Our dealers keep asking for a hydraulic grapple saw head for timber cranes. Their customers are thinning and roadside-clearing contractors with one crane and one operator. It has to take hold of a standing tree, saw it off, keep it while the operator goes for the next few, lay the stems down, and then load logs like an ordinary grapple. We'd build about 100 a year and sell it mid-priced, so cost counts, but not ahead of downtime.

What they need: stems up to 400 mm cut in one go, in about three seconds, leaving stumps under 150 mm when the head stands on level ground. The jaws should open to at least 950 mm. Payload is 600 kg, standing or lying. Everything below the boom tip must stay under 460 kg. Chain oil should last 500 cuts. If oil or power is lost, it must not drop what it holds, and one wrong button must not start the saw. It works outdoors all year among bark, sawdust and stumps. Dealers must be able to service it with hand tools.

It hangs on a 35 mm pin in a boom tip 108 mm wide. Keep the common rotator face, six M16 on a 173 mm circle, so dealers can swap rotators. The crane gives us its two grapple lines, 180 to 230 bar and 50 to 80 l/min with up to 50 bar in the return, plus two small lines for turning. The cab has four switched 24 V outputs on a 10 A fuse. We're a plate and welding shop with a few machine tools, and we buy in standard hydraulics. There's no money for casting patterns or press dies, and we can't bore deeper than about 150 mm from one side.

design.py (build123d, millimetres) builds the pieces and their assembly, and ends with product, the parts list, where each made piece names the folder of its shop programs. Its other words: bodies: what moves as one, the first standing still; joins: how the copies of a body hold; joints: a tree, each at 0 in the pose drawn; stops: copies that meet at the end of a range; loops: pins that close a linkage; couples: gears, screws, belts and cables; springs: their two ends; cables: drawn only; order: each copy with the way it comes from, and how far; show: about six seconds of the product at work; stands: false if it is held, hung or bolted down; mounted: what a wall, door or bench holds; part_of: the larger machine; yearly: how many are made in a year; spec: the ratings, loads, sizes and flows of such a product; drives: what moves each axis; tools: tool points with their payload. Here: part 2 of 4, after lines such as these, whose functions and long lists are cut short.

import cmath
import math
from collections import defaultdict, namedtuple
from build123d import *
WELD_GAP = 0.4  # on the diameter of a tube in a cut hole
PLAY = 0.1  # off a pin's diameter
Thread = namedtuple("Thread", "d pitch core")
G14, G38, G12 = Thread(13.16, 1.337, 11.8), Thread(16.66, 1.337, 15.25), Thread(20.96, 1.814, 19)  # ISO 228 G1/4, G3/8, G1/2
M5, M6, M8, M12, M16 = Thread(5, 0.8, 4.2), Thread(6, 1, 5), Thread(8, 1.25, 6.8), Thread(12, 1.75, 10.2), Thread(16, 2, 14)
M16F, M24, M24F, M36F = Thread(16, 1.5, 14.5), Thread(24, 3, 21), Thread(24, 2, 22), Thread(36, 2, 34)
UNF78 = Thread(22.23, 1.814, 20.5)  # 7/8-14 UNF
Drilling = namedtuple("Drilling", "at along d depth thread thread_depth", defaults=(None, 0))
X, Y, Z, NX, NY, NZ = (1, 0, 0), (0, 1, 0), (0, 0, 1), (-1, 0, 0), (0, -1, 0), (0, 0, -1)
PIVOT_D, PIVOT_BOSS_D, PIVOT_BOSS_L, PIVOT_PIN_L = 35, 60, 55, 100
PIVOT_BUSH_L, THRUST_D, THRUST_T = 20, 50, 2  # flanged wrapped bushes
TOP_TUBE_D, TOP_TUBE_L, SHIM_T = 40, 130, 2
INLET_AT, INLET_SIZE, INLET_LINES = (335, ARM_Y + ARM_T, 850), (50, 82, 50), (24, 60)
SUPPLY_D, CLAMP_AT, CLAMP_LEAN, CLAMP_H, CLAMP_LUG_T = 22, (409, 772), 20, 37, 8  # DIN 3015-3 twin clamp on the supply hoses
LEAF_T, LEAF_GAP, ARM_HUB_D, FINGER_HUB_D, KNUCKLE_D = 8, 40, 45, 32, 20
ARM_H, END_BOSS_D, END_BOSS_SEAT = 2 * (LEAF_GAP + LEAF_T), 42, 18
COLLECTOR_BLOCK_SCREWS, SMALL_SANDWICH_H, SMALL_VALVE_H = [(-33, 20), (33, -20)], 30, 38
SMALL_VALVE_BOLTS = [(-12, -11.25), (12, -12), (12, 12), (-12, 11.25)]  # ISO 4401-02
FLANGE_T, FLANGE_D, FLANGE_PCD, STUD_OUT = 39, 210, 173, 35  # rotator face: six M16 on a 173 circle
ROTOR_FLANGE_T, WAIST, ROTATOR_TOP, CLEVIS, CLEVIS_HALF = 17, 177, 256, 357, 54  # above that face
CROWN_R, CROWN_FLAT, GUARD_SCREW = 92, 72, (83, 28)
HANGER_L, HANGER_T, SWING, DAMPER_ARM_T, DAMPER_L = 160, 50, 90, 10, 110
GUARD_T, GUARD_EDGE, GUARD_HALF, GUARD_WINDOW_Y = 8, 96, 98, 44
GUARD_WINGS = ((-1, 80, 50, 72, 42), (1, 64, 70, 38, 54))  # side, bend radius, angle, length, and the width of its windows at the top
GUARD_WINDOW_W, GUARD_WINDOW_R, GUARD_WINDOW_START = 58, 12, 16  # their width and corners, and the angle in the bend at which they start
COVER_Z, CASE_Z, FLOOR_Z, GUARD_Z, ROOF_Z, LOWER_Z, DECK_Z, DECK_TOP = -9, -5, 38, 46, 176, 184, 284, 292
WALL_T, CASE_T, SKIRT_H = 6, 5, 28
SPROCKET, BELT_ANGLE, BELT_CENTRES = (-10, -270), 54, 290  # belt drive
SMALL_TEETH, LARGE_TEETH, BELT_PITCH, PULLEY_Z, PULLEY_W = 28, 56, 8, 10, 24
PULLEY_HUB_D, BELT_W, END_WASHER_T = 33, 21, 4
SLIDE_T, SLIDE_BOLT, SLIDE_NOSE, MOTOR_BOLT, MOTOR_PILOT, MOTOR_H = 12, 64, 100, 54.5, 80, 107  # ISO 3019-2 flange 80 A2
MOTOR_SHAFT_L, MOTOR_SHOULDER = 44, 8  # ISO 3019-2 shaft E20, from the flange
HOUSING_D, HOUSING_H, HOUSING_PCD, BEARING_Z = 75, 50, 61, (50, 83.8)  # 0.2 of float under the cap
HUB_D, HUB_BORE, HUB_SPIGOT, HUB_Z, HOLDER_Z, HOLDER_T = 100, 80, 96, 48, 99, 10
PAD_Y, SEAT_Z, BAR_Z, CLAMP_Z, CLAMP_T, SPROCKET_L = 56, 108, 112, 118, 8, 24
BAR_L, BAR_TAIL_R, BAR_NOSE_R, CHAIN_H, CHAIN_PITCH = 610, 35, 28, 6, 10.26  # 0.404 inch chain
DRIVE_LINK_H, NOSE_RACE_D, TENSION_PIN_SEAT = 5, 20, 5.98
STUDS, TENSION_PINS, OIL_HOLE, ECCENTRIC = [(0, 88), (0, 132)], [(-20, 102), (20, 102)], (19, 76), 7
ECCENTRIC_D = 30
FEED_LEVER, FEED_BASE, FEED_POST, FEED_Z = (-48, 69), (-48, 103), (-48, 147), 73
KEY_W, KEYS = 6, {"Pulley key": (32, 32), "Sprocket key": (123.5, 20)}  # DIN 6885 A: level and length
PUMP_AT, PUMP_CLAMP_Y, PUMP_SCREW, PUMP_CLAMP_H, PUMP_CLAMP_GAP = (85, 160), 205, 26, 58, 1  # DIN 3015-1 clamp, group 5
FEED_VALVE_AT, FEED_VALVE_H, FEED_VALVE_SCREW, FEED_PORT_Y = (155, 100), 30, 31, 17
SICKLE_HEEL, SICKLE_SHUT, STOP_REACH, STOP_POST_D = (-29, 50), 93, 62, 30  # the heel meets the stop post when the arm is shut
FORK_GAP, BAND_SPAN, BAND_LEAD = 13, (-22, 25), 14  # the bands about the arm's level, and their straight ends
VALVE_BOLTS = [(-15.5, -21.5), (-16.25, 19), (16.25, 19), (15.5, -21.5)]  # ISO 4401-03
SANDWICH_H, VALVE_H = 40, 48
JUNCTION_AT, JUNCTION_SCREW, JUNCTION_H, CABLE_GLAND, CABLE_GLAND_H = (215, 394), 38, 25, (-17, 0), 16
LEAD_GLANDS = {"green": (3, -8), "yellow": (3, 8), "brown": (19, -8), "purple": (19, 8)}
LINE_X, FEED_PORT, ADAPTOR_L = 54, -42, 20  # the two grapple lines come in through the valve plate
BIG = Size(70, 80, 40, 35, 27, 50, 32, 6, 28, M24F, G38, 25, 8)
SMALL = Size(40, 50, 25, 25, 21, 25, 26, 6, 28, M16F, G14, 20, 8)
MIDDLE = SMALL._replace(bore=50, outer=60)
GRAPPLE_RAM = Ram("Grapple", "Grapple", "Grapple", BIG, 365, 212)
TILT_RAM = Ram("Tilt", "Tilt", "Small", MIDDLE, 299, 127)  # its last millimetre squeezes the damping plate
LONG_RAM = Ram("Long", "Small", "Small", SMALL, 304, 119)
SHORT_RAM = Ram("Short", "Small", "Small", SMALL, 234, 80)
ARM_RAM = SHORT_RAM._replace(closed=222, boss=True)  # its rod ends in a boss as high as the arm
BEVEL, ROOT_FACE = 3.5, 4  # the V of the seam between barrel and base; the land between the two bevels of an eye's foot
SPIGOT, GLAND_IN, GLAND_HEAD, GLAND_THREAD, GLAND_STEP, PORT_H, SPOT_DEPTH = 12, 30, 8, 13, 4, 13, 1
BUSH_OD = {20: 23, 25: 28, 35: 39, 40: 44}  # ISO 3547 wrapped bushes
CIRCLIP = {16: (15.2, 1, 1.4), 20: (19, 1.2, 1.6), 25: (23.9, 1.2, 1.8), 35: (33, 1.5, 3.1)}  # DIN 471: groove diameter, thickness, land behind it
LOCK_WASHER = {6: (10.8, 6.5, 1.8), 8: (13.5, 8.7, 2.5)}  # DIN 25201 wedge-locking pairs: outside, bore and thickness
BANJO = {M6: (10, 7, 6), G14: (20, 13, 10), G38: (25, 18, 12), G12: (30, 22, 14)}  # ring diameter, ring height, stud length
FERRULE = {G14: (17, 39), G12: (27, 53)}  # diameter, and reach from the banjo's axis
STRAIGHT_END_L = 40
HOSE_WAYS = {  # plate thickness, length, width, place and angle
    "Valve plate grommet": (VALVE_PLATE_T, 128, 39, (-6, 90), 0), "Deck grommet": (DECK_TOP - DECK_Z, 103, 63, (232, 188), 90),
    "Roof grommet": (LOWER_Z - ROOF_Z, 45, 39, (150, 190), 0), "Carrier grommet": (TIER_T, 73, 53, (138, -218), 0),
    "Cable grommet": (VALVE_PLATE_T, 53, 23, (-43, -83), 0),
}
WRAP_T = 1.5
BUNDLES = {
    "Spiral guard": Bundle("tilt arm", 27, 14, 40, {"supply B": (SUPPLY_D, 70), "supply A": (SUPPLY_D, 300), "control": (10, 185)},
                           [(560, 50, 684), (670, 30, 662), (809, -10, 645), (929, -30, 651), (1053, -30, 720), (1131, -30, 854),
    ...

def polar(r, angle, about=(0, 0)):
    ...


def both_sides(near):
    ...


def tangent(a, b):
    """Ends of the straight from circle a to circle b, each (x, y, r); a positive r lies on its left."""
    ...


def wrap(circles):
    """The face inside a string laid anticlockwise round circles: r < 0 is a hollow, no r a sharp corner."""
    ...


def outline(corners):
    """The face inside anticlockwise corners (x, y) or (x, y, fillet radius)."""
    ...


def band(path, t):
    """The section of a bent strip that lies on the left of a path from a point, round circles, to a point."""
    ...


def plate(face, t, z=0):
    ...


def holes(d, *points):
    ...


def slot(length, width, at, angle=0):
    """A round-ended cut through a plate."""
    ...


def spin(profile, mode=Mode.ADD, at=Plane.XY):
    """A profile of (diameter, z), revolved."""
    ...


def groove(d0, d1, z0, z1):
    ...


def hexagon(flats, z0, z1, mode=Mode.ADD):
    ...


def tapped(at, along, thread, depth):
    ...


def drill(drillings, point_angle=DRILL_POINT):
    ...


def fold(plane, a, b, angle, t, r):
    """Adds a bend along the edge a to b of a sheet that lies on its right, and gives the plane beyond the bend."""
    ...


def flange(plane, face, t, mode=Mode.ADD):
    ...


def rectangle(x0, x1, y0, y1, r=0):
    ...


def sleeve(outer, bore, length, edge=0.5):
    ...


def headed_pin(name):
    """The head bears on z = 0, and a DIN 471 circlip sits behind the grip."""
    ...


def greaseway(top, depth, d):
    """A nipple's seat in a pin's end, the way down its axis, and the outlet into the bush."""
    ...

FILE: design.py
def make_motor_slide():
    with BuildPart() as p:
        plate(wrap([(10 - SLIDE_NOSE, 15, 10), (10 - SLIDE_NOSE, -15, 10), (0, -SLIDE_BOLT, 24), (MOTOR_BOLT, 0, 18), (0, SLIDE_BOLT, 24)]), SLIDE_T)
        holes(MOTOR_PILOT + 0.05, (0, 0))
        holes(10, (-MOTOR_BOLT, 0), (MOTOR_BOLT, 0))
        for s in (-1, 1):
            slot(23, 11, (0, s * SLIDE_BOLT))
    return p.part


def make_tension_lug():
    with BuildPart() as p:
        plate(outline([(-20, 0), (20, 0), (20, 24, 8), (-20, 24, 8)]), 10)
        holes(8, (0, 9))
    return p.part


def make_stop_post():
    with BuildPart() as p:
        with BuildSketch():
            Circle(STOP_POST_D / 2)
        extrude(amount=DECK_Z - LOWER_Z)
    return p.part


def make_feed_post():
    with BuildPart() as p:
        with BuildSketch():
            Circle(15)
        extrude(amount=FEED_Z + FORK_GAP - GUARD_Z)
    return p.part


def make_feed_lug():
    with BuildPart() as p:
        plate(wrap([(0, 0, 24), (0, FEED_POST[1] - FEED_BASE[1], 23)]), LEAF_T)
        holes(SMALL.pin, (0, 0))
    return p.part


# ---------------------------------------------------------------- saw drive

HOUSING_DRILLINGS = [h for a in range(0, 360, 90) for h in (
    tapped((*polar(HOUSING_PCD / 2, a), 0), Z, M6, 14), tapped((*polar(HOUSING_PCD / 2, a + 45), HOUSING_H), NZ, M6, 16))]


def make_bearing_housing():
    """Two 6005 bearings inside, the swing hub's journal outside."""
    d, seat = HOUSING_D - PLAY, BEARING_Z[0] - GUARD_Z
    with BuildPart() as p:
        spin([(34, -6), (38.9, -6), (39.9, -5.5), (39.9, 0), (d, 0), (d, HOUSING_H - 1), (d - 2, HOUSING_H), (48, HOUSING_H),
              (46.98, HOUSING_H - 0.5), (46.98, seat), (42, seat), (42, seat - 1), (34, seat - 1)])
        drill(HOUSING_DRILLINGS)
    return p.part


def make_housing_cap():
    with BuildPart() as p:
        with BuildSketch():
            Circle(44)
        extrude(amount=WALL_T)
        holes(42, (0, 0))
        with Locations((0, 0, WALL_T)), PolarLocations(HOUSING_PCD / 2, 4, 45):
            CounterSinkHole(3.3, 6.7, counter_sink_angle=90)
    return p.part


def keyseat(z, length):
    with BuildSketch(Plane((6.5, 0, z), Z, X)) as seat:
        SlotOverall(length, KEY_W)
    extrude(seat.sketch, 5, mode=Mode.SUBTRACT)


def pulley_seat(end):
    """The end of a shaft that takes a pulley: its keyseat, and the thread for the screw that clamps its hub."""
    keyseat(*KEYS["Pulley key"])
    drill([end_screw(end)])


def end_screw(end):
    return tapped((0, 0, end), Z, M6, 17)


MOTOR_Z = GUARD_Z + SLIDE_T
SHAFT_Z, SHOULDER_Z, NUT_Z = MOTOR_Z - MOTOR_SHAFT_L, MOTOR_Z - MOTOR_SHOULDER, BAR_Z + SPROCKET_L + WALL_T
SHAFT_END = [(0, SHAFT_Z), (18.96, SHAFT_Z), (19.96, SHAFT_Z + 0.5)]
SHAFT_THREAD = (NUT_Z - 3, NUT_Z + 22)


def make_sprocket_shaft():
    low, high, step = BEARING_Z[0] + 12, BEARING_Z[1], BAR_Z + SPROCKET_L - 1
    with BuildPart() as p:
        spin([*SHAFT_END, (19.96, SHOULDER_Z + 0.5), (24.01, SHOULDER_Z + 0.5), (25.01, SHOULDER_Z + 1), (25.01, low), (30, low), (30, high),
              (25.01, high), (25.01, BAR_Z - 0.5), (24.01, BAR_Z), (19.96, BAR_Z), (19.96, step - 0.5), (18.96, step), (16, step),
              (16, SHAFT_THREAD[1] - 1.5), (13, SHAFT_THREAD[1]), (0, SHAFT_THREAD[1])])
        groove(13, 16.5, step, SHAFT_THREAD[0])
        pulley_seat(SHAFT_Z)
        keyseat(*KEYS["Sprocket key"])
    return p.part


def make_end_washer():
    with BuildPart() as p:
        with BuildSketch():
            Circle(15)
        extrude(amount=END_WASHER_T)
        with Locations((0, 0, END_WASHER_T)):
            CounterSinkHole(3.3, 6.7, counter_sink_angle=90)
    return p.part


HUB_GREASE = Drilling((HUB_D / 2, 0, 25), NX, M6.core, 15, M6, 13)


def make_swing_hub():
    """The bar holder sits on its shoulder."""
    seat, step = HOLDER_Z - HUB_Z, GUARD_Z + HOUSING_H - HUB_Z - 0.3
    with BuildPart() as p:
        spin([(HUB_BORE + 1, 0), (HUB_D - 1, 0), (HUB_D, 0.5), (HUB_D, seat), (HUB_SPIGOT, seat), (HUB_SPIGOT, seat + 5.5), (HUB_SPIGOT - 1, seat + 6),
              (89, seat + 6), (89, step), (HUB_BORE, step), (HUB_BORE, 0.5)])
        drill([HUB_GREASE])
    return p.part


def make_bar_holder(faced=True):
    """Its pad is faced square to the hub after welding."""
    with BuildPart() as p:
        plate(wrap([(0, 0, 64), (50, 70, -20), (18, 145, 12), (-18, 145, 12), (-50, 70, -20)]), HOLDER_T)
        holes(HUB_SPIGOT + WELD_GAP, (0, 0))
        holes(10, *STUDS)
        holes(6, OIL_HOLE)
        if faced:
            extrude(rectangle(-70, 70, PAD_Y, 170).moved(Pos(0, 0, SEAT_Z - HOLDER_Z)), HOLDER_T, dir=Z, mode=Mode.SUBTRACT)
    return p.part


def make_feed_lever():
    reach = math.hypot(*FEED_LEVER)
    with BuildPart() as p:
        plate(wrap([(40, 35), (40, -35), (reach, 0, 23)]), LEAF_T)
        holes(HUB_D + WELD_GAP, (0, 0))
        holes(SMALL.pin, (reach, 0))
    return p.part


def make_chain_catcher():
    with BuildPart() as p:
        plate(band([(-59, 26, 0), (0, 0, 59), (59, 26, 0)], 4), 38)
    return p.part


def make_catcher_disc():
    """The chain lifts off through the 15 mm gap between it and the catcher."""
    return sleeve(80, 16.4, WALL_T, 0)


def make_bar_seat():
    with BuildPart() as p:
        plate(rectangle(-28, 28, PAD_Y + 2, 156, 6), BAR_Z - SEAT_Z)
        holes(10.5, *STUDS)
        slot(4 + 2 * ECCENTRIC, 4, OIL_HOLE, 90)  # feeds the bar at every tension
    return p.part


def make_bar_clamp():
    with BuildPart() as p:
        plate(rectangle(-32, 32, 64, 158, 8), CLAMP_T)
        slot(11 + 2 * ECCENTRIC, 11, STUDS[0], 90)
        slot(ECCENTRIC_D + 0.3 + 2 * ECCENTRIC, ECCENTRIC_D + 0.3, STUDS[1])
        holes(TENSION_PIN_SEAT, *TENSION_PINS)
    return p.part


ECCENTRIC_DRILLINGS = [Drilling((-ECCENTRIC, 0, 5), NZ, 10.2, 16), *(Drilling((0, y, 5), NZ, 4, 7) for y in (-20, 20))]  # stud, pin spanner


def make_eccentric():
    with BuildPart() as p:
        spin([(0, -7), (ECCENTRIC_D - 1, -7), (ECCENTRIC_D, -6.5), (ECCENTRIC_D, 0), (49, 0), (49, 4.5), (48, 5), (0, 5)])
        drill(ECCENTRIC_DRILLINGS)
    return p.part


PUMP_L, PUMP_BORE, PUMP_FLOOR, PLUNGER_L, PUMP_CAP_IN, PUMP_STROKE = 106, 20, 16, 20, 12, 12
PILOT_D, PILOT_ROOT, PILOT_L, PUMP_CAP_H, PLUNGER_RING, PILOT_RING = 8, 5.5, 24, 28, 6, 40
PUMP_SPRING_L = PUMP_L - PUMP_CAP_IN - PLUNGER_L - PUMP_FLOOR
PUMP_VENT = Drilling((17.5, 0, PUMP_L - 14), NX, 2, 7)
PUMP_OUTLET = Drilling((0, 0, 0), Z, G14.core, PUMP_FLOOR + 4, G14, 12)
PILOT_PORT = tapped((0, 0, PUMP_CAP_H), NZ, G14, 11)


def make_pump_body():
    with BuildPart() as p:
        spin([(G14.d, 0), (34, 0), (35, 0.5), (35, PUMP_L - 0.5), (34, PUMP_L), (M24F.d, PUMP_L), (M24F.d, PUMP_L - 12),
              (M24F.d + 0.4, PUMP_L - 12), (M24F.d + 0.4, PUMP_L - 16), (M24F.core, PUMP_L - 16), (PUMP_BORE, PUMP_L - 19),
              (PUMP_BORE, PUMP_FLOOR), (G14.core, PUMP_FLOOR), (G14.core, PUMP_OUTLET.thread_depth), (G14.d, PUMP_OUTLET.thread_depth)])
        drill([PUMP_VENT])
    return p.part


def make_pump_cap(port=True):
    with BuildPart() as p:
        spin([(PILOT_D + 1.5, -PUMP_CAP_IN), (21, -PUMP_CAP_IN), (M24F.d, 1.5 - PUMP_CAP_IN), (M24F.d, 0), (35, 0), (35, PUMP_CAP_H - 0.5),
              (34, PUMP_CAP_H), (PILOT_D, PUMP_CAP_H), (PILOT_D, 2 - PUMP_CAP_IN)])  # its mouth leads the pilot's rings in
        groove(21, M24F.d, -3.2, 0)
        if port:
            drill([PILOT_PORT])
    return p.part


def make_pump_plunger():
    """Above 100 bar the saw's oil on its thin pilot drives it home, 3.8 cm3 of chain oil a cut; the spring returns it against 50 bar."""
    d, pilot, stem, top = PUMP_BORE - PLAY, PILOT_D - PLAY, PUMP_STROKE - PUMP_SPRING_L, PLUNGER_L + PILOT_L
    with BuildPart() as p:
        spin([(0, stem), (12.8, stem), (12.8, 0), (d - 1, 0), (d, 0.5), (d, PLUNGER_L - 0.5), (d - 1, PLUNGER_L),
              (pilot, PLUNGER_L), (pilot, top - 0.5), (pilot - 1, top), (0, top)])
        groove(16, PUMP_BORE, PLUNGER_RING - 1.7, PLUNGER_RING + 1.7)
        groove(PILOT_ROOT, PILOT_D, PILOT_RING - 1 - BACK_UP_T, PILOT_RING + 1)
    return p.part


def make_pump_spring():
    return sleeve(19, 13, PUMP_SPRING_L, 0)


# ---------------------------------------------------------------- cylinders

def barrel_length(ram):
    return SPIGOT + ram.size.piston + ram.stroke + GLAND_IN


def port_levels(ram):
    return SPIGOT + 4, barrel_length(ram) - GLAND_IN + 2


def gland_thread(s):
    return Thread(s.bore + GLAND_STEP, 1.5, s.bore + GLAND_STEP - 1.5)


def barrel(ram):
    s, length = ram.size, barrel_length(ram)
    thread, step = s.bore + GLAND_STEP, length - GLAND_THREAD
    with BuildPart() as p:
        spin([(s.bore + 1, 0), (s.outer - 2 * BEVEL, 0), (s.outer, BEVEL), (s.outer, length), (thread, length), (thread, step + 1),
              (thread + 0.4, step + 1), (thread + 0.4, step - 2), (s.bore + 1, step - 2), (s.bore, step - 3.5), (s.bore, 0.5)])
        for z in port_levels(ram):
            spin([(0, -8), (s.way, -8), (s.way, 0), (s.boss + 1, 0), (s.boss + 1, 3), (0, 3)], Mode.SUBTRACT,
                 Plane((0, s.outer / 2 - SPOT_DEPTH, z), z_dir=Y))
    return p.part


def base(s):
    with BuildPart() as p:
        spin([(0, -s.cap), (s.outer - 4, -s.cap), (s.outer, 2 - s.cap), (s.outer, -BEVEL), (s.outer - 2 * BEVEL, 0), (s.bore - PLAY, 0),
              (s.bore - PLAY, SPIGOT - 0.5), (s.bore - PLAY - 1, SPIGOT), (0, SPIGOT)])
    return p.part


def spanner_holes(s, z, along):
    return [Drilling((k * (s.rod + s.outer + 6) / 4, 0, z), along, 4, 4) for k in (-1, 1)]


ROD_SEAL, WIPER, GLAND_RING, BACK_UP_T, PISTON_SEAL = (-14, -8), (1, 6), -20.5, 1.4, (14, 19.5)  # seal seats along gland and piston
ROD_GUIDE, PISTON_GUIDE, GUIDE_T = (-24, -17.7), (22, 26), 1.5


def gland(s):
    bore, spigot, thread = s.rod + PLAY, s.bore - PLAY, s.bore + GLAND_STEP
    with BuildPart() as p:
        spin([(bore + 1, -GLAND_IN), (s.bore - 9, -GLAND_IN), (s.bore - 9, 5 - GLAND_IN), (spigot - 1, 5 - GLAND_IN), (spigot, 6 - GLAND_IN),
              (spigot, -GLAND_THREAD), (thread - 2, -GLAND_THREAD), (thread, 1 - GLAND_THREAD), (thread, 0), (s.outer, 0), (s.outer, GLAND_HEAD - 1),
              (s.outer - 2, GLAND_HEAD), (s.rod + 5.5, GLAND_HEAD), (s.rod + 5.5, WIPER[0]), (bore, WIPER[0]), (bore, 0.5 - GLAND_IN)])
        groove(thread - 2.2, thread, -3, 0)
        groove(s.bore - 4, s.bore, GLAND_RING - 1.7, GLAND_RING + 1.7 + BACK_UP_T)
        groove(s.rod, s.rod + 2 * GUIDE_T, *ROD_GUIDE)
        groove(s.rod, s.rod + 7, *ROD_SEAL)
        groove(s.rod, s.rod + 8, *WIPER)  # ISO 6195 type A housing, open to the outside
        drill(spanner_holes(s, GLAND_HEAD, NZ))
    return p.part


def hook_hole(s):
    """For the hook spanner that tightens a piston on its rod."""
    return [Drilling((s.bore / 2 - 7, 0, 4), NX, 4, 3)]


def piston(s):
    d = s.bore - PLAY
    with BuildPart() as p:
        spin([(s.stub.d, 0), (s.bore - 14, 0), (s.bore - 14, 10), (d - 1, 10), (d, 10.5), (d, s.piston - 0.5), (d - 1, s.piston), (s.stub.d, s.piston)])
        groove(s.bore - 9, s.bore, *PISTON_SEAL)
        groove(s.bore - 2 * GUIDE_T, s.bore, *PISTON_GUIDE)
        drill(hook_hole(s))
    return p.part


def rod_foot(ram):
    return END_BOSS_SEAT if ram.boss else ram.size.foot


def rod_length(ram):
    return ram.closed - rod_foot(ram) - ram.size.foot - ram.size.cap - SPIGOT - ram.size.piston


def rod(ram):
    s, length = ram.size, rod_length(ram)
    with BuildPart() as p:
        spin([(0, 2 - s.piston), (s.stub.d - 3, 2 - s.piston), (s.stub.d, 3.5 - s.piston), (s.stub.d, 0), (s.rod - 1.4, 0), (s.rod, 2),
              (s.rod, length - 0.5), (s.rod - 1, length), (0, length)])
        groove(s.stub.d - 1.4 * s.stub.pitch, s.stub.d, -4, 0)
    return p.part


def eye(s):
    """Its foot is bevelled on both sides and welded right through, over the rod's whole section."""
    with BuildPart() as p:
        plate(wrap([(0, 0, s.eye_r), (s.foot, -ROOT_FACE / 2), (s.foot, ROOT_FACE / 2)]), s.eye_w)
        holes(BUSH_OD[s.pin], (0, 0))
    return p.part


def make_grapple_barrel():
    return barrel(GRAPPLE_RAM)


def make_grapple_rod():
    return rod(GRAPPLE_RAM)


def make_tilt_barrel():
    return barrel(TILT_RAM)


def make_tilt_rod():
    return rod(TILT_RAM)


def make_long_barrel():
    return barrel(LONG_RAM)


def make_long_rod():
    return rod(LONG_RAM)


def make_short_barrel():
    return barrel(SHORT_RAM)


def make_short_rod():
    return rod(SHORT_RAM)


def make_arm_rod():
    return rod(ARM_RAM)


def make_grapple_base():
    return base(BIG)


def make_grapple_gland():
    return gland(BIG)


def make_grapple_piston():
    return piston(BIG)


def make_grapple_eye():
    return eye(BIG)


def make_grapple_port():
    return sleeve(BIG.boss, BIG.port.d, PORT_H)


def make_small_base():
    return base(SMALL)


def make_small_gland():
    return gland(SMALL)


def make_small_piston():
    return piston(SMALL)


def make_small_eye():
    return eye(SMALL)


def make_small_port():
    return sleeve(SMALL.boss, SMALL.port.d, PORT_H)


def make_tilt_base():
    return base(MIDDLE)


def make_tilt_gland():
    return gland(MIDDLE)


def make_tilt_piston():
    return piston(MIDDLE)


# ---------------------------------------------------------------- pins and spacers

def make_ram_pin():
    return headed_pin("Ram pin")


def make_link_pin():
    return headed_pin("Link pin")


def make_tilt_rod_pin():
    return headed_pin("Tilt rod pin")


def make_tilt_top_pin():
    return headed_pin("Tilt top pin")


def make_arm_pivot_pin():
    return headed_pin("Arm pivot pin")


def make_arm_pin():
    return headed_pin("Arm pin")


def make_tail_pin():
    return headed_pin("Tail pin")


def make_post_pin():
    return headed_pin("Post pin")


def make_lug_pin():
    return headed_pin("Lug pin")


def make_feed_pin():
    return headed_pin("Feed pin")


def make_stop_pin():
    return headed_pin("Stop pin")


def make_spacer_14():
    return sleeve(35, SMALL.pin + 0.5, 14)


def make_spacer_19():
    return sleeve(35, SMALL.pin + 0.5, 19)


def make_spacer_32():
    return sleeve(35, SMALL.pin + 0.5, 32)


def make_spacer_60():
    return sleeve(35, SMALL.pin + 0.5, 60)


# ---------------------------------------------------------------- link pins and hose guard

HANGER_THREAD = (-2 * CLEVIS_HALF - 40, -2 * CLEVIS_HALF - 4.5)


def make_hanger_pin():
    d, end, shoulder = PIVOT_D - PLAY, HANGER_THREAD[0], 0.5 - 2 * CLEVIS_HALF
    with BuildPart() as p:
        spin([(0, end), (20, end), (24, end + 2), (24, shoulder), (d - 2, shoulder), (d, shoulder + 1), (d, 0), (48, 0), (48, 5), (44, 7), (0, 7)])
        groove(20, 24, HANGER_THREAD[1], shoulder)
        groove(d - 0.7, PIVOT_D, -2, 0)
        drill(HANGER_GREASEWAY)
    return p.part


HANGER_GREASEWAY = greaseway(7, 52, PIVOT_D)


def make_boom_sleeve():
    """Centres the link in the crane's boom tip"""
    return sleeve(55, PIVOT_D, CLEVIS_HALF - HANGER_T / 2 - 0.5)


def crown(gap=0):
    """The section of the rotator above its waist: round, with two flats."""
    with BuildSketch() as section:
        Circle(CROWN_R + gap)
        Rectangle(2 * (CROWN_FLAT + gap), 3 * CROWN_R, mode=Mode.INTERSECT)
    return section.face()


def make_hose_guard():
    """Two rolled wings; the windows taper toward the tips and run on into the bends."""
    t, edge, half, w, corner = GUARD_T, GUARD_EDGE, GUARD_HALF, GUARD_WINDOW_W / 2, GUARD_WINDOW_R
    with BuildPart() as p:
        plate(outline(both_sides([(-edge, -half), (0, -114, 250), (edge, -half)])), t)
        flange(Plane.XY, crown(0.5), t, Mode.SUBTRACT)
        with GridLocations(2 * GUARD_SCREW[0], 2 * GUARD_SCREW[1], 2, 2):
            Hole(4.5)
        for s, r, angle, length, top in GUARD_WINGS:
            wing = fold(Plane.XY, (s * edge, s * half), (s * edge, -s * half), angle, t, r)
            flange(wing, outline([(0, 0), (2 * half, 0), (2 * half - 6, length, 26), (6, length, 26)]), t)
            sill = Plane(wing.location * Pos(0, 0, t + r) * Rot(GUARD_WINDOW_START - angle, 0, 0) * Pos(0, 0, -t - r))
            for x in (half - GUARD_WINDOW_Y, half + GUARD_WINDOW_Y):
                flange(wing, outline([(x - w, 0), (x + w, 0), (x + top / 2, length - 24, corner), (x - top / 2, length - 24, corner)]), t, Mode.SUBTRACT)
                section = Face(Wire.make_polygon([wing.from_local_coords((x + i * w, 0, z)) for i, z in ((-1, -1), (1, -1), (1, t + 1), (-1, t + 1))]))
                revolve(section, Axis(wing.from_local_coords((0, 0, t + r)), -wing.x_dir), angle - GUARD_WINDOW_START - 12, mode=Mode.SUBTRACT)
                flange(sill.offset(-1), outline([(x - w, 0, corner), (x + w, 0, corner), (x + w, 22), (x - w, 22)]), 2 * t + 2, Mode.SUBTRACT)
    return p.part


# ---------------------------------------------------------------- bought parts

HEX = {6: (10, 4, 5.2), 8: (13, 5.3, 6.8), 10: (16, 6.4, 8.4), 12: (18, 7.5, 10.8), 16: (24, 10, 14.8), 24: (36, 15, 21.5)}  # flats, head, nut


def shank(d, length):
    spin([(0, -length), (d - 1.2, -length), (d, 0.6 - length), (d, 0), (0, 0)])


def hex_head(flats, height):
    edge = 0.062 * flats
    hexagon(flats, 0, height)
    spin([(0, 0), (flats - 0.02, 0), (1.16 * flats, edge), (1.16 * flats, height - edge), (flats - 0.02, height), (0, height)], Mode.INTERSECT)


def hex_bolt(d, length):
    with BuildPart() as p:
        hex_head(*HEX[d][:2])
        shank(d, length)
    return p.part


def cap_screw(d, length):
    head, key = {5: (8.5, 4), 6: (10, 5), 8: (13, 6), 10: (16, 8)}[d]
    with BuildPart() as p:
        spin([(0, 0), (head, 0), (head, 0.9 * d), (head - 0.2 * d, d), (0, d)])
        hexagon(key, 0.45 * d, d, Mode.SUBTRACT)
        shank(d, length)
    return p.part


def make_countersunk_screw():
    with BuildPart() as p:
        shank(6, 20)
        spin([(0, -3.7), (6, -3.7), (13.4, 0), (0, 0)])
        hexagon(4, -2.6, 0, Mode.SUBTRACT)
    return p.part


def nut(d, nylon=False):
    flats, _, height = HEX[d]
    with BuildPart() as p:
        hex_head(flats, height)
        if nylon:
            spin([(0, height), (0.94 * flats, height), (0.8 * flats, height + 0.3 * d), (0, height + 0.3 * d)])
        Hole(d / 2)
    return p.part


def stud(d, length):
    with BuildPart() as p:
        shank(d, length)
    return p.part


def dowel(d, length):
    # Sold m6 and drawn at its nominal size
    with BuildPart() as p:
        Cylinder(d / 2, length, align=(Align.CENTER, Align.CENTER, Align.MIN))
        chamfer(p.edges().filter_by(GeomType.CIRCLE), d / 10)
    return p.part

def circlip(d):
    root, t, _ = CIRCLIP[d]
    with BuildPart() as p:
        with BuildSketch():
            Circle(root / 2 + d / 10)
            Circle(root / 2, mode=Mode.SUBTRACT)
            with Locations((d / 2, 0)):
                Rectangle(12, 1, mode=Mode.SUBTRACT)
        extrude(amount=t)
    return p.part


def bush(d, length):
    return sleeve(BUSH_OD[d], d, length, 0.3)  # sold oversize for its seat and drawn as fitted


def o_ring(bore, cord):
    with BuildPart() as p:
        Torus((bore + cord) / 2, cord / 2)
    return p.part


def back_up_ring(s):
    return sleeve(s.bore - 0.05, s.bore - 3.95, BACK_UP_T - 0.1, 0)


def rod_guide(s):
    return sleeve(s.rod + 2 * GUIDE_T, s.rod + 0.05, ROD_GUIDE[1] - ROD_GUIDE[0] - 0.1, 0)


def piston_guide(s):
    return sleeve(s.bore - 0.05, s.bore - 2 * GUIDE_T, PISTON_GUIDE[1] - PISTON_GUIDE[0] - 0.1, 0)


def wiper(s):
    """Its lip stands out of the gland, and is drawn 0.4 into the rod."""
    seat, lip = WIPER[1] - WIPER[0] - 0.4, GLAND_HEAD - WIPER[0] + 0.5
    with BuildPart() as p:
        spin([(s.rod + 1, 0), (s.rod + 7, 0), (s.rod + 8.6, seat / 2), (s.rod + 7, seat), (s.rod + 4.5, seat), (s.rod + 1.5, lip), (s.rod - 0.8, lip - 0.5)])
    return p.part


def seal(inner, outer, seat):
    """A ring with a crowned lip on each side, drawn 0.4 into what it presses on."""
    h = seat[1] - seat[0] - 0.4
    with BuildPart() as p:
        spin([(inner + 1, 0), (outer - 1, 0), (outer + 0.8, h / 2), (outer - 1, h), (inner + 1, h), (inner - 0.8, h / 2)])
    return p.part


def make_lock_washer_m6():
    return sleeve(*LOCK_WASHER[6], 0)


def make_lock_washer_m8():
    return sleeve(*LOCK_WASHER[8], 0)


def make_thick_washer():
    return sleeve(21, 8.4, 4, 0)


def make_shim_ring():
    return sleeve(35, SMALL.pin, SHIM_T, 0)


def make_grease_nipple():
    with BuildPart() as p:
        hexagon(7, 0, 3)
        spin([(0, -5), (6, -5), (6, 0), (4.5, 3), (4.5, 6), (6.5, 7.5), (4, 10), (0, 10)])
    return p.part


def make_angled_grease_nipple():
    """DIN 71412 C; its head points toward -x."""
    with BuildPart() as p:
        plate(rectangle(-4.5, 4.5, -4.5, 4.5, 1), 12.5)
        spin([(0, -5), (6, -5), (6, 0), (0, 0)])
        spin([(0, 4), (4.5, 4), (4.5, 10), (6.5, 11.5), (4, 14), (0, 14)], at=Plane((0, 0, 9), z_dir=NX))
    return p.part


def banjo(thread, rings=1):
    """A hollow bolt with the eyes of one or two hoses."""
    d, h, reach = BANJO[thread]
    with BuildPart() as p:
        shank(thread.d, reach)
        for z in range(0, rings * h, h):
            spin([(0, z), (d - 2, z), (d, z + 2), (d, z + h - 2), (d - 2, z + h), (0, z + h)])
        hexagon(round(0.75 * d), rings * h, rings * h + 0.3 * d)
        drill([Drilling((0, 0, -reach), Z, 0.5 * thread.d, rings * h + reach - 4)])
    return p.part


def hose_end(thread):
    """A banjo with its tail and crimped ferrule along x."""
    (ring, _, _), (d, reach) = BANJO[thread], FERRULE[thread]
    with BuildPart() as p:
        add(banjo(thread))
        spin([(0, 0.3 * ring), (0.45 * d, 0.3 * ring), (0.45 * d, ring / 2 + 5), (d - 2, ring / 2 + 5), (d, ring / 2 + 6), (d, reach - 6),
              (d - 1.5, reach - 5), (d, reach - 4), (d, reach), (0, reach)], at=Plane((0, 0, d / 2 + 0.5), z_dir=X))
    return p.part


def make_hose_end_g14():
    return hose_end(G14)


def make_hose_end_g12():
    return hose_end(G12)


def make_straight_hose_end():
    reach = BANJO[G14][2]
    with BuildPart() as p:
        hex_head(19, 9)
        shank(G14.d, reach)
        spin([(0, 9), (14, 9), (14, 12), (19, 12), (21, 14), (21, STRAIGHT_END_L), (0, STRAIGHT_END_L)])
        drill([Drilling((0, 0, -reach), Z, 0.5 * G14.d, STRAIGHT_END_L)])
    return p.part


LINE_CHECK = {G14: (19, 38), G12: (27, 44)}  # flats, length


def stud_and_port(thread, flats, length):
    """A hexagon with a stud at one end and a port at the other."""
    reach = BANJO[thread][2]
    with BuildPart() as p:
        hex_head(flats, length)
        shank(thread.d, reach)
        drill([Drilling((0, 0, length), NZ, thread.core, reach + 2, thread, reach + 1), Drilling((0, 0, -reach), Z, 0.5 * thread.d, length)])
    return p.part


def line_check(thread):
    return stud_and_port(thread, *LINE_CHECK[thread])


def make_port_adaptor():
    return stud_and_port(G12, 27, ADAPTOR_L)


def make_motor_check_valve():
    return line_check(G12)


def make_collector_check_valve():
    return line_check(G14)


def make_tilt_restrictor():
    return banjo(G38)


FEED_VALVE_PORTS = [(13, s * FEED_PORT_Y, FEED_VALVE_H) for s in (1, -1)]


def make_feed_valve():
    """Two throttle knobs stand on it, and a relief cartridge at each end."""
    with BuildPart() as p:
        plate(rectangle(-28, 28, -38, 38, 2), FEED_VALVE_H)
        for s in (-1, 1):
            spin([(0, 0), (12, 0), (12, 8), (17, 8), (17, 22), (0, 22)], at=Plane((-14, s * FEED_PORT_Y, FEED_VALVE_H)))
            spin([(0, 38), (20, 38), (20, 52), (10, 52), (10, 58), (0, 58)], at=Plane((-14, 0, FEED_VALVE_H / 2), z_dir=(0, s, 0)))
            holes(6.6, (0, s * FEED_VALVE_SCREW))
        drill([tapped(at, NZ, G14, 11) for at in FEED_VALVE_PORTS])
    return p.part


PUMP_TEE, PUMP_CHECK_L = 24, 44


def make_pump_valves():
    """A tee with a check valve in each branch."""
    with BuildPart() as p:
        plate(rectangle(-11, 11, -11, 11, 2), PUMP_TEE)
        shank(G14.d, BANJO[G14][2])
        for way in (X, Y):
            spin([(0, 0), (13, 0), (13, 13), (19, 13), (19, PUMP_CHECK_L - 8), (10, PUMP_CHECK_L - 6), (10, PUMP_CHECK_L), (0, PUMP_CHECK_L)],
                 at=Plane((0, 0, PUMP_TEE / 2), z_dir=way))
        drill([Drilling((0, 0, -BANJO[G14][2]), Z, 6, PUMP_TEE)])
    return p.part


def coupler(nose, flats, length):
    """The male half of an ISO 7241-A quick coupling."""
    hexagon_top, waist = 0.4 * length, 0.6 * length
    with BuildPart() as p:
        hexagon(flats, 0, hexagon_top)
        spin([(0, hexagon_top), (nose, hexagon_top), (nose, length - 1), (nose - 2, length), (0, length)])
        groove(nose - 2.5, nose, waist - 2, waist + 2)
        Hole(0.3 * nose)
    return p.part


def make_supply_coupler():
    return coupler(20.5, 24, 48)


def make_rotator_coupler():
    return coupler(11.8, 16, 36)


def grommet(name):
    """Lines a hose way; its lip lies under the plate."""
    t, length, width, _, angle = HOSE_WAYS[name]
    with BuildPart() as p:
        for over, height in ((0, t), (6, -1.5)):
            with BuildSketch():
                SlotOverall(length + over, width + over, rotation=angle)
                SlotOverall(length - 3, width - 3, rotation=angle, mode=Mode.SUBTRACT)
            extrude(amount=height)
    return p.part


def make_valve_plate_grommet():
    return grommet("Valve plate grommet")


def make_cable_grommet():
    return grommet("Cable grommet")


def make_deck_grommet():
    return grommet("Deck grommet")


def make_roof_grommet():
    return grommet("Roof grommet")


def make_carrier_grommet():
    return grommet("Carrier grommet")


def make_control_plug():
    with BuildPart() as p:
        spin([(0, 0), (20, 0), (24, 15), (24, 45), (18, 45), (18, 55), (0, 55)])
    return p.part


def make_filler_cap():
    with BuildPart() as p:
        hex_head(46, 18)
        shank(M36F.d, 16)
    return p.part


def make_inlet_check_valve():
    return check_valve()


def make_return_check_valve():
    return check_valve()


def check_valve():
    with BuildPart() as p:
        hexagon(25, 0, 8)
        spin([(0, -32), (15.8, -32), (15.8, -27), (14.5, -26), (14.5, -12), (UNF78.d, -12), (UNF78.d, 0), (0, 0)])
    return p.part


def holding_valve(thread, width, height):
    """A block on a hollow bolt; its cartridge lies along it."""
    reach = BANJO[thread][2]
    with BuildPart() as p:
        plate(rectangle(*HOLDING_SPAN, -width / 2, width / 2, 3), height)
        shank(thread.d, reach)
        hexagon(22, height, height + 6)
        drill([Drilling((0, 0, -reach), Z, 0.5 * thread.d, reach + height / 2)])
    return p.part


HOLDING_SPAN, HOLDING_H = (-16, 64), 25
HOLDING_PORTS = {  # which end face, and where across it
    "Holding valve": {"B": (1, -19), "A": (1, 0), "out": (1, 19)},
    "Tilt holding valve": {"A": (0, -11), "B": (0, 11), "base": (1, -11), "rod": (1, 11)},
}


def make_holding_valve():
    return holding_valve(G38, 60, HOLDING_H)


def make_tilt_holding_valve():
    return holding_valve(G14, 44, HOLDING_H)


def make_swing_bush():
    # Sold oversize for its seat and drawn as fitted
    with BuildPart() as p:
        spin([(HOUSING_D, -1.9), (95, -1.9), (95, 0), (HUB_BORE, 0), (HUB_BORE, 42.5), (HUB_BORE - 1, 43), (HOUSING_D, 43)])
        level = HUB_GREASE.at[2]
        for d in (HOUSING_D, HUB_BORE):  # grease grooves, joined by a hole
            groove(d - 1.4, d + 1.4, level - 2.5, level + 2.5)
        drill([Drilling((HUB_BORE / 2, 0, level), NX, 4, 4)])
    return p.part


def make_test_point():
    with BuildPart() as p:
        hexagon(14, 0, 8)
        spin([(0, -8), (8, -8), (8, 0), (12, 8), (16, 12), (16, 28), (0, 28)])
    return p.part


def make_relief_module():
    with BuildPart() as p:
        plate(rectangle(-23, 23, -42, 42, 2), SANDWICH_H)
        with Locations((0, 0, SANDWICH_H / 2)):
            Cylinder(11, 124, rotation=(90, 0, 0))
        holes(5.5, *VALVE_BOLTS)
    return p.part


def directional_valve(coils):
    with BuildPart() as p:
        plate(rectangle(-23, 23, -34, 34, 2), VALVE_H)
        with Locations(*((x, y, VALVE_H) for x, y in VALVE_BOLTS)):
            CounterBoreHole(2.75, 4.75, 8)
        for way in coils:
            spin([(0, 34), (44, 34), (44, 84), (20, 84), (20, 96), (0, 96)], at=Plane((0, 0, VALVE_H / 2), z_dir=way))
    return p.part


def make_tilt_valve():
    return directional_valve([Y, NY])


def make_saw_valve():
    return directional_valve([Y])


def small_valve(height, profile, way):
    """An ISO 4401-02 body with a coil or an adjuster at one end."""
    with BuildPart() as p:
        plate(rectangle(-26, 26, -19, 19, 2), height)
        spin([(0, 26), *profile], at=Plane((0, 0, height / 2), z_dir=way))
        holes(5.4, *SMALL_VALVE_BOLTS)
        if height == SMALL_VALVE_H:
            with Locations(*((x, y, height) for x, y in SMALL_VALVE_BOLTS)):
                CounterBoreHole(2.7, 4.75, 6)
    return p.part


ADJUSTER = [(22, 26), (22, 46), (10, 46), (10, 56), (0, 56)]


def make_collector_valve():
    return small_valve(SMALL_VALVE_H, [(36, 26), (36, 66), (18, 66), (18, 74), (0, 74)], X)


def make_pressure_reducer():
    return small_valve(SMALL_SANDWICH_H, ADJUSTER, X)


def make_collector_holding_valve():
    return small_valve(SMALL_SANDWICH_H, ADJUSTER, NX)


def make_junction_box():
    with BuildPart() as p:
        plate(rectangle(-45, 45, -10, 10, 4), 4)
        plate(rectangle(-30, 30, -18, 18, 4), JUNCTION_H)
        for spot in LEAD_GLANDS.values():
            spin([(0, 0), (12, 0), (12, 7), (9, 10), (0, 10)], at=Plane((*spot, JUNCTION_H)))
        drill([tapped((*CABLE_GLAND, JUNCTION_H), NZ, M16F, 9)])
        holes(5.5, (-JUNCTION_SCREW, 0), (JUNCTION_SCREW, 0))
    return p.part


def make_cable_gland():
    with BuildPart() as p:
        hexagon(19, 0, 11)
        spin([(0, -8), (M16F.d, -8), (M16F.d, 11), (13, CABLE_GLAND_H), (0, CABLE_GLAND_H)])
        Hole(5)
    return p.part


def make_pump_clamp():
    """One half; the two stay apart when they grip."""
    with BuildPart() as p:
        plate(rectangle(-35.5, 35.5, -15, 15, 4), (PUMP_CLAMP_H - PUMP_CLAMP_GAP) / 2, PUMP_CLAMP_GAP / 2)
        Cylinder(17.5, 32, rotation=(90, 0, 0), mode=Mode.SUBTRACT)
        holes(6.6, (-PUMP_SCREW, 0), (PUMP_SCREW, 0))
    return p.part


def make_hose_clamp():
    """Both halves with their cover plate; the hoses run along y."""
    pitch = INLET_LINES[1] - INLET_LINES[0]
    with BuildPart() as p:
        plate(rectangle(-33.5, 33.5, -15, 15, 3), CLAMP_H + 2)
        with Locations((0, 0, CLAMP_H / 2)), GridLocations(pitch, 0, 2, 1):
            Cylinder(SUPPLY_D / 2, 32, rotation=(90, 0, 0), mode=Mode.SUBTRACT)
        holes(8.5, (0, 0))
    return p.part


ROTOR_CORE = [(100, 52), (100, 100), (150, 100), (150, 165), (0, 165)]
ROTATOR_PORTS = [(CROWN_FLAT - 16, y, ROTATOR_TOP) for y in (-12, 12)]


def make_rotator_shaft():
    with BuildPart() as p:
        spin([(0, 0), (FLANGE_D - 4, 0), (FLANGE_D - 4, ROTOR_FLANGE_T - 2), (FLANGE_D - 8, ROTOR_FLANGE_T), (125, ROTOR_FLANGE_T), (100, 30), *ROTOR_CORE[1:]])
        with PolarLocations(FLANGE_PCD / 2, 6):
            Hole(8.75)
    return p.part


def make_rotator_housing():
    ear = HANGER_T / 2 + 0.5
    with BuildPart() as p:
        revolve(Plane.XZ * outline([(0, 52), (80, 52, 8), (103, 98, 40), (105, WAIST), (0, WAIST)]), Axis.Z)
        plate(crown(), ROTATOR_TOP - WAIST, WAIST)
        fillet(p.edges().group_by(Axis.Z)[-1], 5)
        for s in (-1, 1):
            side = Plane.XZ.offset(s * ear)
            extrude(side * wrap([(-64, ROTATOR_TOP), (64, ROTATOR_TOP), (0, CLEVIS, 40)]), 24, dir=(0, -s, 0))
            extrude(side.offset(s * 19) * wrap([(-42, ROTATOR_TOP + 14, 6), (42, ROTATOR_TOP + 14, 6), (0, CLEVIS, 32)]), 6, dir=(0, -s, 0), mode=Mode.SUBTRACT)
            spin([(0, ear), (58, ear), (54, CLEVIS_HALF), (0, CLEVIS_HALF)], at=Plane((0, 0, CLEVIS), z_dir=(0, -s, 0)))
            panel = Plane.XZ.offset(s * (CROWN_R + 1)) * rectangle(-24, 24, WAIST + 20, ROTATOR_TOP - 14, 5)
            extrude(panel, 5, dir=(0, s, 0), mode=Mode.SUBTRACT)
        for angle in (55, 90, 125, 235, 270, 305):  # heads of the housing's own bolts
            plate(outline([polar(9, a, polar(76, angle)) for a in range(0, 360, 60)]), 8, ROTATOR_TOP)
        with Locations((0, 0, CLEVIS)):
            Cylinder(PIVOT_D / 2, 3 * CLEVIS_HALF, rotation=(90, 0, 0), mode=Mode.SUBTRACT)
        spin([(0, 50), (100.2, 50), (100.2, 99.9), (150.2, 99.9), (150.2, 165.1), (0, 165.1)], Mode.SUBTRACT)
        drill([tapped(at, NZ, G14, 11) for at in ROTATOR_PORTS])
        drill([tapped((i * GUARD_SCREW[0], k * GUARD_SCREW[1], WAIST), NZ, M8, 15) for i in (-1, 1) for k in (-1, 1)])
    return p.part


def make_link():
    """One forging with two crossed, bushed eyes."""
    half = wrap([(0, 0, 38), (55, 45, -30), (HANGER_T / 2, HANGER_L / 2), (-HANGER_T / 2, HANGER_L / 2), (-55, 45, -30)])
    with BuildPart() as p:
        for plane in (Plane.XY, Plane((0, HANGER_L, 0), Z, X)):
            extrude(plane * half, HANGER_T / 2, both=True)
        chamfer(p.edges(), 4)
        for plane in (Plane.XY, Plane((0, HANGER_L, 0), Z, X)):
            with Locations(plane):
                Cylinder(PIVOT_D / 2, 2 * HANGER_T, mode=Mode.SUBTRACT)
    return p.part


DAMPER_THREAD = 36


def make_swing_damper():
    """Its disc springs press its friction face on the arm."""
    with BuildPart() as p:
        spin([(24, 0), (88, 0), (88, 8), (78, 10), (78, 18), (84, 20), (84, 34), (82, 35), (82, DAMPER_L - 5), (74, DAMPER_L),
              (0, DAMPER_L), (0, DAMPER_THREAD), (24, DAMPER_THREAD)])
    return p.part


def make_damper_arm():
    """The damper's cast friction disc; its rounded head lies against the link, and two lugs straddle it."""
    gap, wall, middle, r = HANGER_T / 2 + 0.1, 15, 72, 20
    with BuildPart() as p:
        with BuildSketch(Plane.YZ):
            add(wrap([(middle, r - CLEVIS_HALF - 2, r), (middle, DAMPER_ARM_T + 6 - r, r)]))
        extrude(amount=gap + wall, both=True)
        fillet(p.edges().group_by(Axis.X)[0] + p.edges().group_by(Axis.X)[-1], 10)
        with Locations((0, middle, -CLEVIS_HALF)):
            Box(2 * gap, 4 * r, 2 * gap, mode=Mode.SUBTRACT)
        plate(wrap([(0, 0, 44), (0, middle - 10, 22)]), DAMPER_ARM_T)
        holes(25, (0, 0))
    return p.part


MOTOR_PORTS = [(0, y, MOTOR_H) for y in (-24, 24)]


def make_saw_motor():
    with BuildPart() as p:
        plate(wrap([(-MOTOR_BOLT, 0, 12), (0, -1, 45), (MOTOR_BOLT, 0, 12), (0, 1, 45)]), 12)
        plate(rectangle(-42, 42, -45, 45, 26), MOTOR_H - 12, 12)
        spin([(0, -6), (MOTOR_PILOT - 1, -6), (MOTOR_PILOT, -5.5), (MOTOR_PILOT, 0), (0, 0)])
        holes(11, (-MOTOR_BOLT, 0), (MOTOR_BOLT, 0))
        spin([(0, -6), (25.1, -6), (25.1, 29.9), (45.1, 29.9), (45.1, 65.1), (0, 65.1)], Mode.SUBTRACT)
        drill([tapped(at, NZ, G12, 15) for at in MOTOR_PORTS])
    return p.part


def make_motor_shaft():
    with BuildPart() as p:
        spin([*SHAFT_END, (19.96, SHOULDER_Z), (25, SHOULDER_Z), (25, MOTOR_Z + 30), (45, MOTOR_Z + 30), (45, MOTOR_Z + 65), (0, MOTOR_Z + 65)])
        pulley_seat(SHAFT_Z)
    return p.part


def pulley_radius(teeth):
    return teeth * BELT_PITCH / math.tau - 0.7


def keyed_bore():
    holes(20, (0, 0))
    flange(Plane.XY, rectangle(0, 12.8, -KEY_W / 2, KEY_W / 2), 40, Mode.SUBTRACT)


def pulley(teeth):
    with BuildPart() as p:
        with BuildSketch():
            Circle(pulley_radius(teeth))
            with PolarLocations(pulley_radius(teeth), teeth):
                Rectangle(6, 4, mode=Mode.SUBTRACT)
        extrude(amount=PULLEY_W)
        if teeth == SMALL_TEETH:
            with Locations((0, 0, 0.5), (0, 0, PULLEY_W - 0.5)):
                Cylinder(pulley_radius(teeth) + 3, 1)
        hub = SHOULDER_Z - PULLEY_Z
        spin([(0, 0), (PULLEY_HUB_D, 0), (PULLEY_HUB_D, hub - 1), (PULLEY_HUB_D - 2, hub), (0, hub)])
        keyed_bore()
    return p.part


def make_belt():
    def loop(out):
        return wrap([(0, 0, pulley_radius(SMALL_TEETH) + out), (BELT_CENTRES, 0, pulley_radius(LARGE_TEETH) + out)])
    with BuildPart() as p:
        plate(loop(2.6), BELT_W)
        flange(Plane.XY, loop(0), BELT_W, Mode.SUBTRACT)
    return p.part


def make_pulley_key():
    return parallel_key("Pulley key")


def make_sprocket_key():
    return parallel_key("Sprocket key")


def parallel_key(name):
    with BuildPart() as p:
        with BuildSketch():
            SlotOverall(KEYS[name][1], KEY_W)
        extrude(amount=KEY_W)
    return p.part


def make_sprocket():
    with BuildPart() as p:
        with BuildSketch():
            Circle(BAR_TAIL_R - 0.1)
            with PolarLocations(BAR_TAIL_R, 12):
                Circle(5.5, mode=Mode.SUBTRACT)
        extrude(amount=CLAMP_Z - BAR_Z)
        Cylinder(20, SPROCKET_L, align=(Align.CENTER, Align.CENTER, Align.MIN))
        keyed_bore()
    return p.part


def rail(out=0):
    return [(0, 0, BAR_TAIL_R + out), (0, BAR_L, BAR_NOSE_R + out)]


def make_saw_bar():
    with BuildPart() as p:
        plate(wrap(rail()), CLAMP_Z - BAR_Z)
        extrude((wrap(rail(1)) - wrap(rail(-DRIVE_LINK_H - 0.5))).moved(Pos(0, 0, 1.95)), 2.1, dir=Z, mode=Mode.SUBTRACT)
        spin([(NOSE_RACE_D - PLAY, 1.95), (50, 1.95), (50, 4.05), (NOSE_RACE_D - PLAY, 4.05)], Mode.SUBTRACT, Plane((0, BAR_L, 0)))
        split(bisect_by=Plane((0, 48, 0), z_dir=Y))
        slot(120, 10.5, (0, 88), 90)
        holes(6.2, *TENSION_PINS)
        holes(4, OIL_HOLE)
        channel = rectangle(OIL_HOLE[0], BAR_TAIL_R, OIL_HOLE[1] - 1.5, OIL_HOLE[1] + 1.5)  # from the oil hole into the groove
        extrude(channel.moved(Pos(0, 0, 1.95)), 2.1, dir=Z, mode=Mode.SUBTRACT)
    return p.part


def make_nose_wheel():
    with BuildPart() as p:
        with BuildSketch():
            Circle(BAR_NOSE_R - DRIVE_LINK_H)
            with PolarLocations(BAR_NOSE_R - DRIVE_LINK_H, 9):
                Circle(5.5, mode=Mode.SUBTRACT)
            Circle(NOSE_RACE_D / 2, mode=Mode.SUBTRACT)
        extrude(amount=2)
    return p.part


def make_saw_chain():
    with BuildPart() as p:
        plate(wrap(rail(CHAIN_H)), 8)
        flange(Plane.XY, wrap(rail()), 8, Mode.SUBTRACT)
        drive_links = wrap(rail(1)) - wrap(rail(-DRIVE_LINK_H)) - rectangle(-50, 50, -50, 40)
        plate(drive_links.face(), 2, 3)
        with Locations((0, 0, 4)), PolarLocations(BAR_TAIL_R, 7, 180, 210):
            Cylinder(5.3, 2)
        cutters = []
        for a, b in (tangent(*rail(CHAIN_H)), tangent(*rail(CHAIN_H)[::-1])):
            for k in range(int(BAR_L / (4 * CHAIN_PITCH))):  # left and right cutters in turn
                seat = Plane(a + (b - a).normalized() * (4 * CHAIN_PITCH * k + 20) + (0, 0, k % 2 * 4), b - a, Z)
                cutters.append(seat * outline([(0, 1), (0, -3), (15, -5), (12, 1)]))
        extrude(cutters, 4, dir=Z)
    return p.part


def along(bundle, u, r, angle):
    """A point r off a bundle's centre line, u of the way along it, with the line's direction and the outward one."""
    line = Edge.make_spline([Vector(p) for p in bundle.line])
    ahead = line % u
    out = ahead.cross(Vector(bundle.side)).normalized().rotate(Axis((0, 0, 0), ahead), angle)
    return line @ u + out * r, ahead, out


def spiral_guard(name):
    bundle = BUNDLES[name]
    steps, t = 12 * bundle.turns, WRAP_T
    with BuildPart() as p:
        sections = []
        for u in (k / steps for k in range(steps + 1)):
            at, ahead, out = along(bundle, 0.02 + 0.94 * u - bundle.stretch * u * (1 - u), bundle.r, 360 * bundle.turns * u)
            sections.append(Face(Wire.make_polygon([at + ahead * a * bundle.width / 2 + out * b * t for a, b in ((-1, 0), (1, 0), (1, 1), (-1, 1))])))
        halves = [Solid.make_loft([face.wire() for face in sections[k:k + 7]]) for k in range(0, steps, 6)]
        add(Solid(Shell([sections[0], *(face for half in halves for face in half.faces().sort_by(SortBy.AREA)[2:]), sections[-1]])))
    return p.part


def make_spiral_guard():
    return spiral_guard("Spiral guard")


def make_small_spiral_guard():
    return spiral_guard("Small spiral guard")


def make_main_hose_wrap():
    return spiral_guard("Main hose wrap")


def make_collector_hose_wrap():
    return spiral_guard("Collector hose wrap")


def make_branch_hose_wrap():
    return spiral_guard("Branch hose wrap")


def make_inner_loop_wrap():
    return spiral_guard("Inner loop wrap")


def make_outer_loop_wrap():
    return spiral_guard("Outer loop wrap")


def make_bolt_m6x10():
    return hex_bolt(6, 10)


def make_bolt_m6x12():
    return hex_bolt(6, 12)


def make_bolt_m6x40():
    return hex_bolt(6, 40)


def make_bolt_m6x65():
    return hex_bolt(6, 65)


def make_bolt_m8x16():
    return hex_bolt(8, 16)


def make_bolt_m8x20():
    return hex_bolt(8, 20)


def make_bolt_m8x25():
    return hex_bolt(8, 25)


def make_bolt_m8x30():
    return hex_bolt(8, 30)


def make_bolt_m8x50():
    return hex_bolt(8, 50)


def make_bolt_m10x20():
    return hex_bolt(10, 20)


def make_bolt_m10x25():
    return hex_bolt(10, 25)


def make_bolt_m12x35():
    return hex_bolt(12, 35)


def make_cap_screw_m5x10():
    return cap_screw(5, 10)


def make_cap_screw_m5x90():
    return cap_screw(5, 90)


def make_cap_screw_m5x100():
    return cap_screw(5, 100)


def make_cap_screw_m6x40():
    return cap_screw(6, 40)


def make_cap_screw_m6x60():
    return cap_screw(6, 60)


def make_cap_screw_m8x25():
    return cap_screw(8, 25)


def make_cap_screw_m10x22():
    return cap_screw(10, 22)


def make_stud_m10x45():
    return stud(10, 45)


def make_stud_m16x55():
    return stud(16, 55)


def make_nut_m16():
    return nut(16)


def make_lock_nut_m10():
    return nut(10, nylon=True)


def make_lock_nut_m16():
    return nut(16, nylon=True)


def make_lock_nut_m24():
    return nut(24, nylon=True)


def make_washer_m10():
    return sleeve(20, 10.5, 2, 0)


def make_washer_m24():
    return sleeve(44, 25, 4, 0)


def make_tension_pin():
    return dowel(6, 12)


def make_circlip_16():
    return circlip(16)


def make_circlip_20():
    return circlip(20)


def make_circlip_25():
    return circlip(25)


def make_circlip_35():
    return circlip(35)


def make_bush_20x25():
    return bush(20, 25)


def make_bush_25x25():
    return bush(25, 25)


def make_bush_25x40():
    return bush(25, 40)


def make_bush_35x50():
    return bush(35, 50)


def make_bush_40x50():
    return bush(40, 50)


def make_pivot_bush():
    # Sold oversize for its seat and drawn as fitted
    outer, end = BUSH_OD[PIVOT_D], THRUST_T - PIVOT_BUSH_L
    with BuildPart() as p:
        spin([(PIVOT_D, end), (outer - 0.6, end), (outer, end + 0.3), (outer, 0), (THRUST_D, 0), (THRUST_D, THRUST_T),
              (PIVOT_D + 1, THRUST_T), (PIVOT_D, THRUST_T - 0.5)])
    return p.part


def make_banjo_m6():
    return banjo(M6)


def make_banjo_g14():
    return banjo(G14)


def make_double_banjo_g14():
    return banjo(G14, 2)


def make_banjo_g38():
    return banjo(G38)


def make_banjo_g12():
    return banjo(G12)


def make_double_banjo_g12():
    return banjo(G12, 2)


def make_grapple_rod_seal():
    return seal(BIG.rod, BIG.rod + 7, ROD_SEAL)


def make_grapple_wiper():
    return wiper(BIG)


def make_grapple_piston_seal():
    return seal(BIG.bore - 9, BIG.bore, PISTON_SEAL)


def make_grapple_gland_ring():
    return o_ring(BIG.bore - 4, 2.5)


def make_grapple_back_up_ring():
    return back_up_ring(BIG)


def make_small_rod_seal():
    return seal(SMALL.rod, SMALL.rod + 7, ROD_SEAL)


def make_small_wiper():
    return wiper(SMALL)


def make_small_piston_seal():
    return seal(SMALL.bore - 9, SMALL.bore, PISTON_SEAL)


def make_small_gland_ring():
    return o_ring(SMALL.bore - 4, 2.5)


def make_small_back_up_ring():
    return back_up_ring(SMALL)


def make_tilt_piston_seal():
    return seal(MIDDLE.bore - 9, MIDDLE.bore, PISTON_SEAL)


def make_tilt_gland_ring():
    return o_ring(MIDDLE.bore - 4, 2.5)


def make_tilt_back_up_ring():
    return back_up_ring(MIDDLE)


def make_grapple_rod_guide():
    return rod_guide(BIG)


def make_small_rod_guide():
    return rod_guide(SMALL)


def make_grapple_piston_guide():
    return piston_guide(BIG)


def make_tilt_piston_guide():
    return piston_guide(MIDDLE)


def make_small_piston_guide():
    return piston_guide(SMALL)


def make_plunger_ring():
    return o_ring(16, 2.5)


def make_pilot_ring():
    return o_ring(PILOT_ROOT, 1.5)


def make_pilot_back_up_ring():
    return sleeve(PILOT_D - 0.05, PILOT_ROOT + 0.05, BACK_UP_T - 0.1, 0)


def make_small_pulley():
    return pulley(SMALL_TEETH)


def make_large_pulley():
    return pulley(LARGE_TEETH)


def make_bearing_inner_ring():
    return sleeve(32, 25, 12, 0)


def make_bearing_outer_ring():
    return sleeve(47, 32.2, 12, 0.3)


# ---------------------------------------------------------------- where each copy goes, how it gets there and what holds it

PLACES, BODIES, JOINS, JOINTS, LOOPS, STOPS, SPRINGS = defaultdict(list), defaultdict(list, boom=[]), [], [], [], [], []
WHERE, BODY_OF, DRIVEN_BY, PORTS, RUNS, FLOWS = {}, {}, {}, {}, {}, {}
FLIP = Rot(180, 0, 0)
DATUM = LOCK_WASHER[6][2] + 4 - COVER_Z  # the heads of the pan's M6 bolts stand on the floor
Port = namedtuple("Port", "body at axis r")


def aim(at, z_dir, x_dir=None):
    return Plane(origin=at, x_dir=x_dir, z_dir=z_dir).location


def upright(y):
    """For a plate drawn as (x, z): it lies from y toward the near side."""
    return aim((0, y, 0), NY, X)


def across(x, y=0, z=0):
    """For a plate drawn as (y, z): it lies from x toward the back."""
    return aim((x, y, z), X, Y)


def at_y(point, y):
    return point[0], y, point[1]


def on_floor(point):
    return list(Vector(point) + (0, 0, DATUM))


def copies(piece, shape):
    return [Pos(0, 0, DATUM) * place * shape for place in PLACES[piece]]
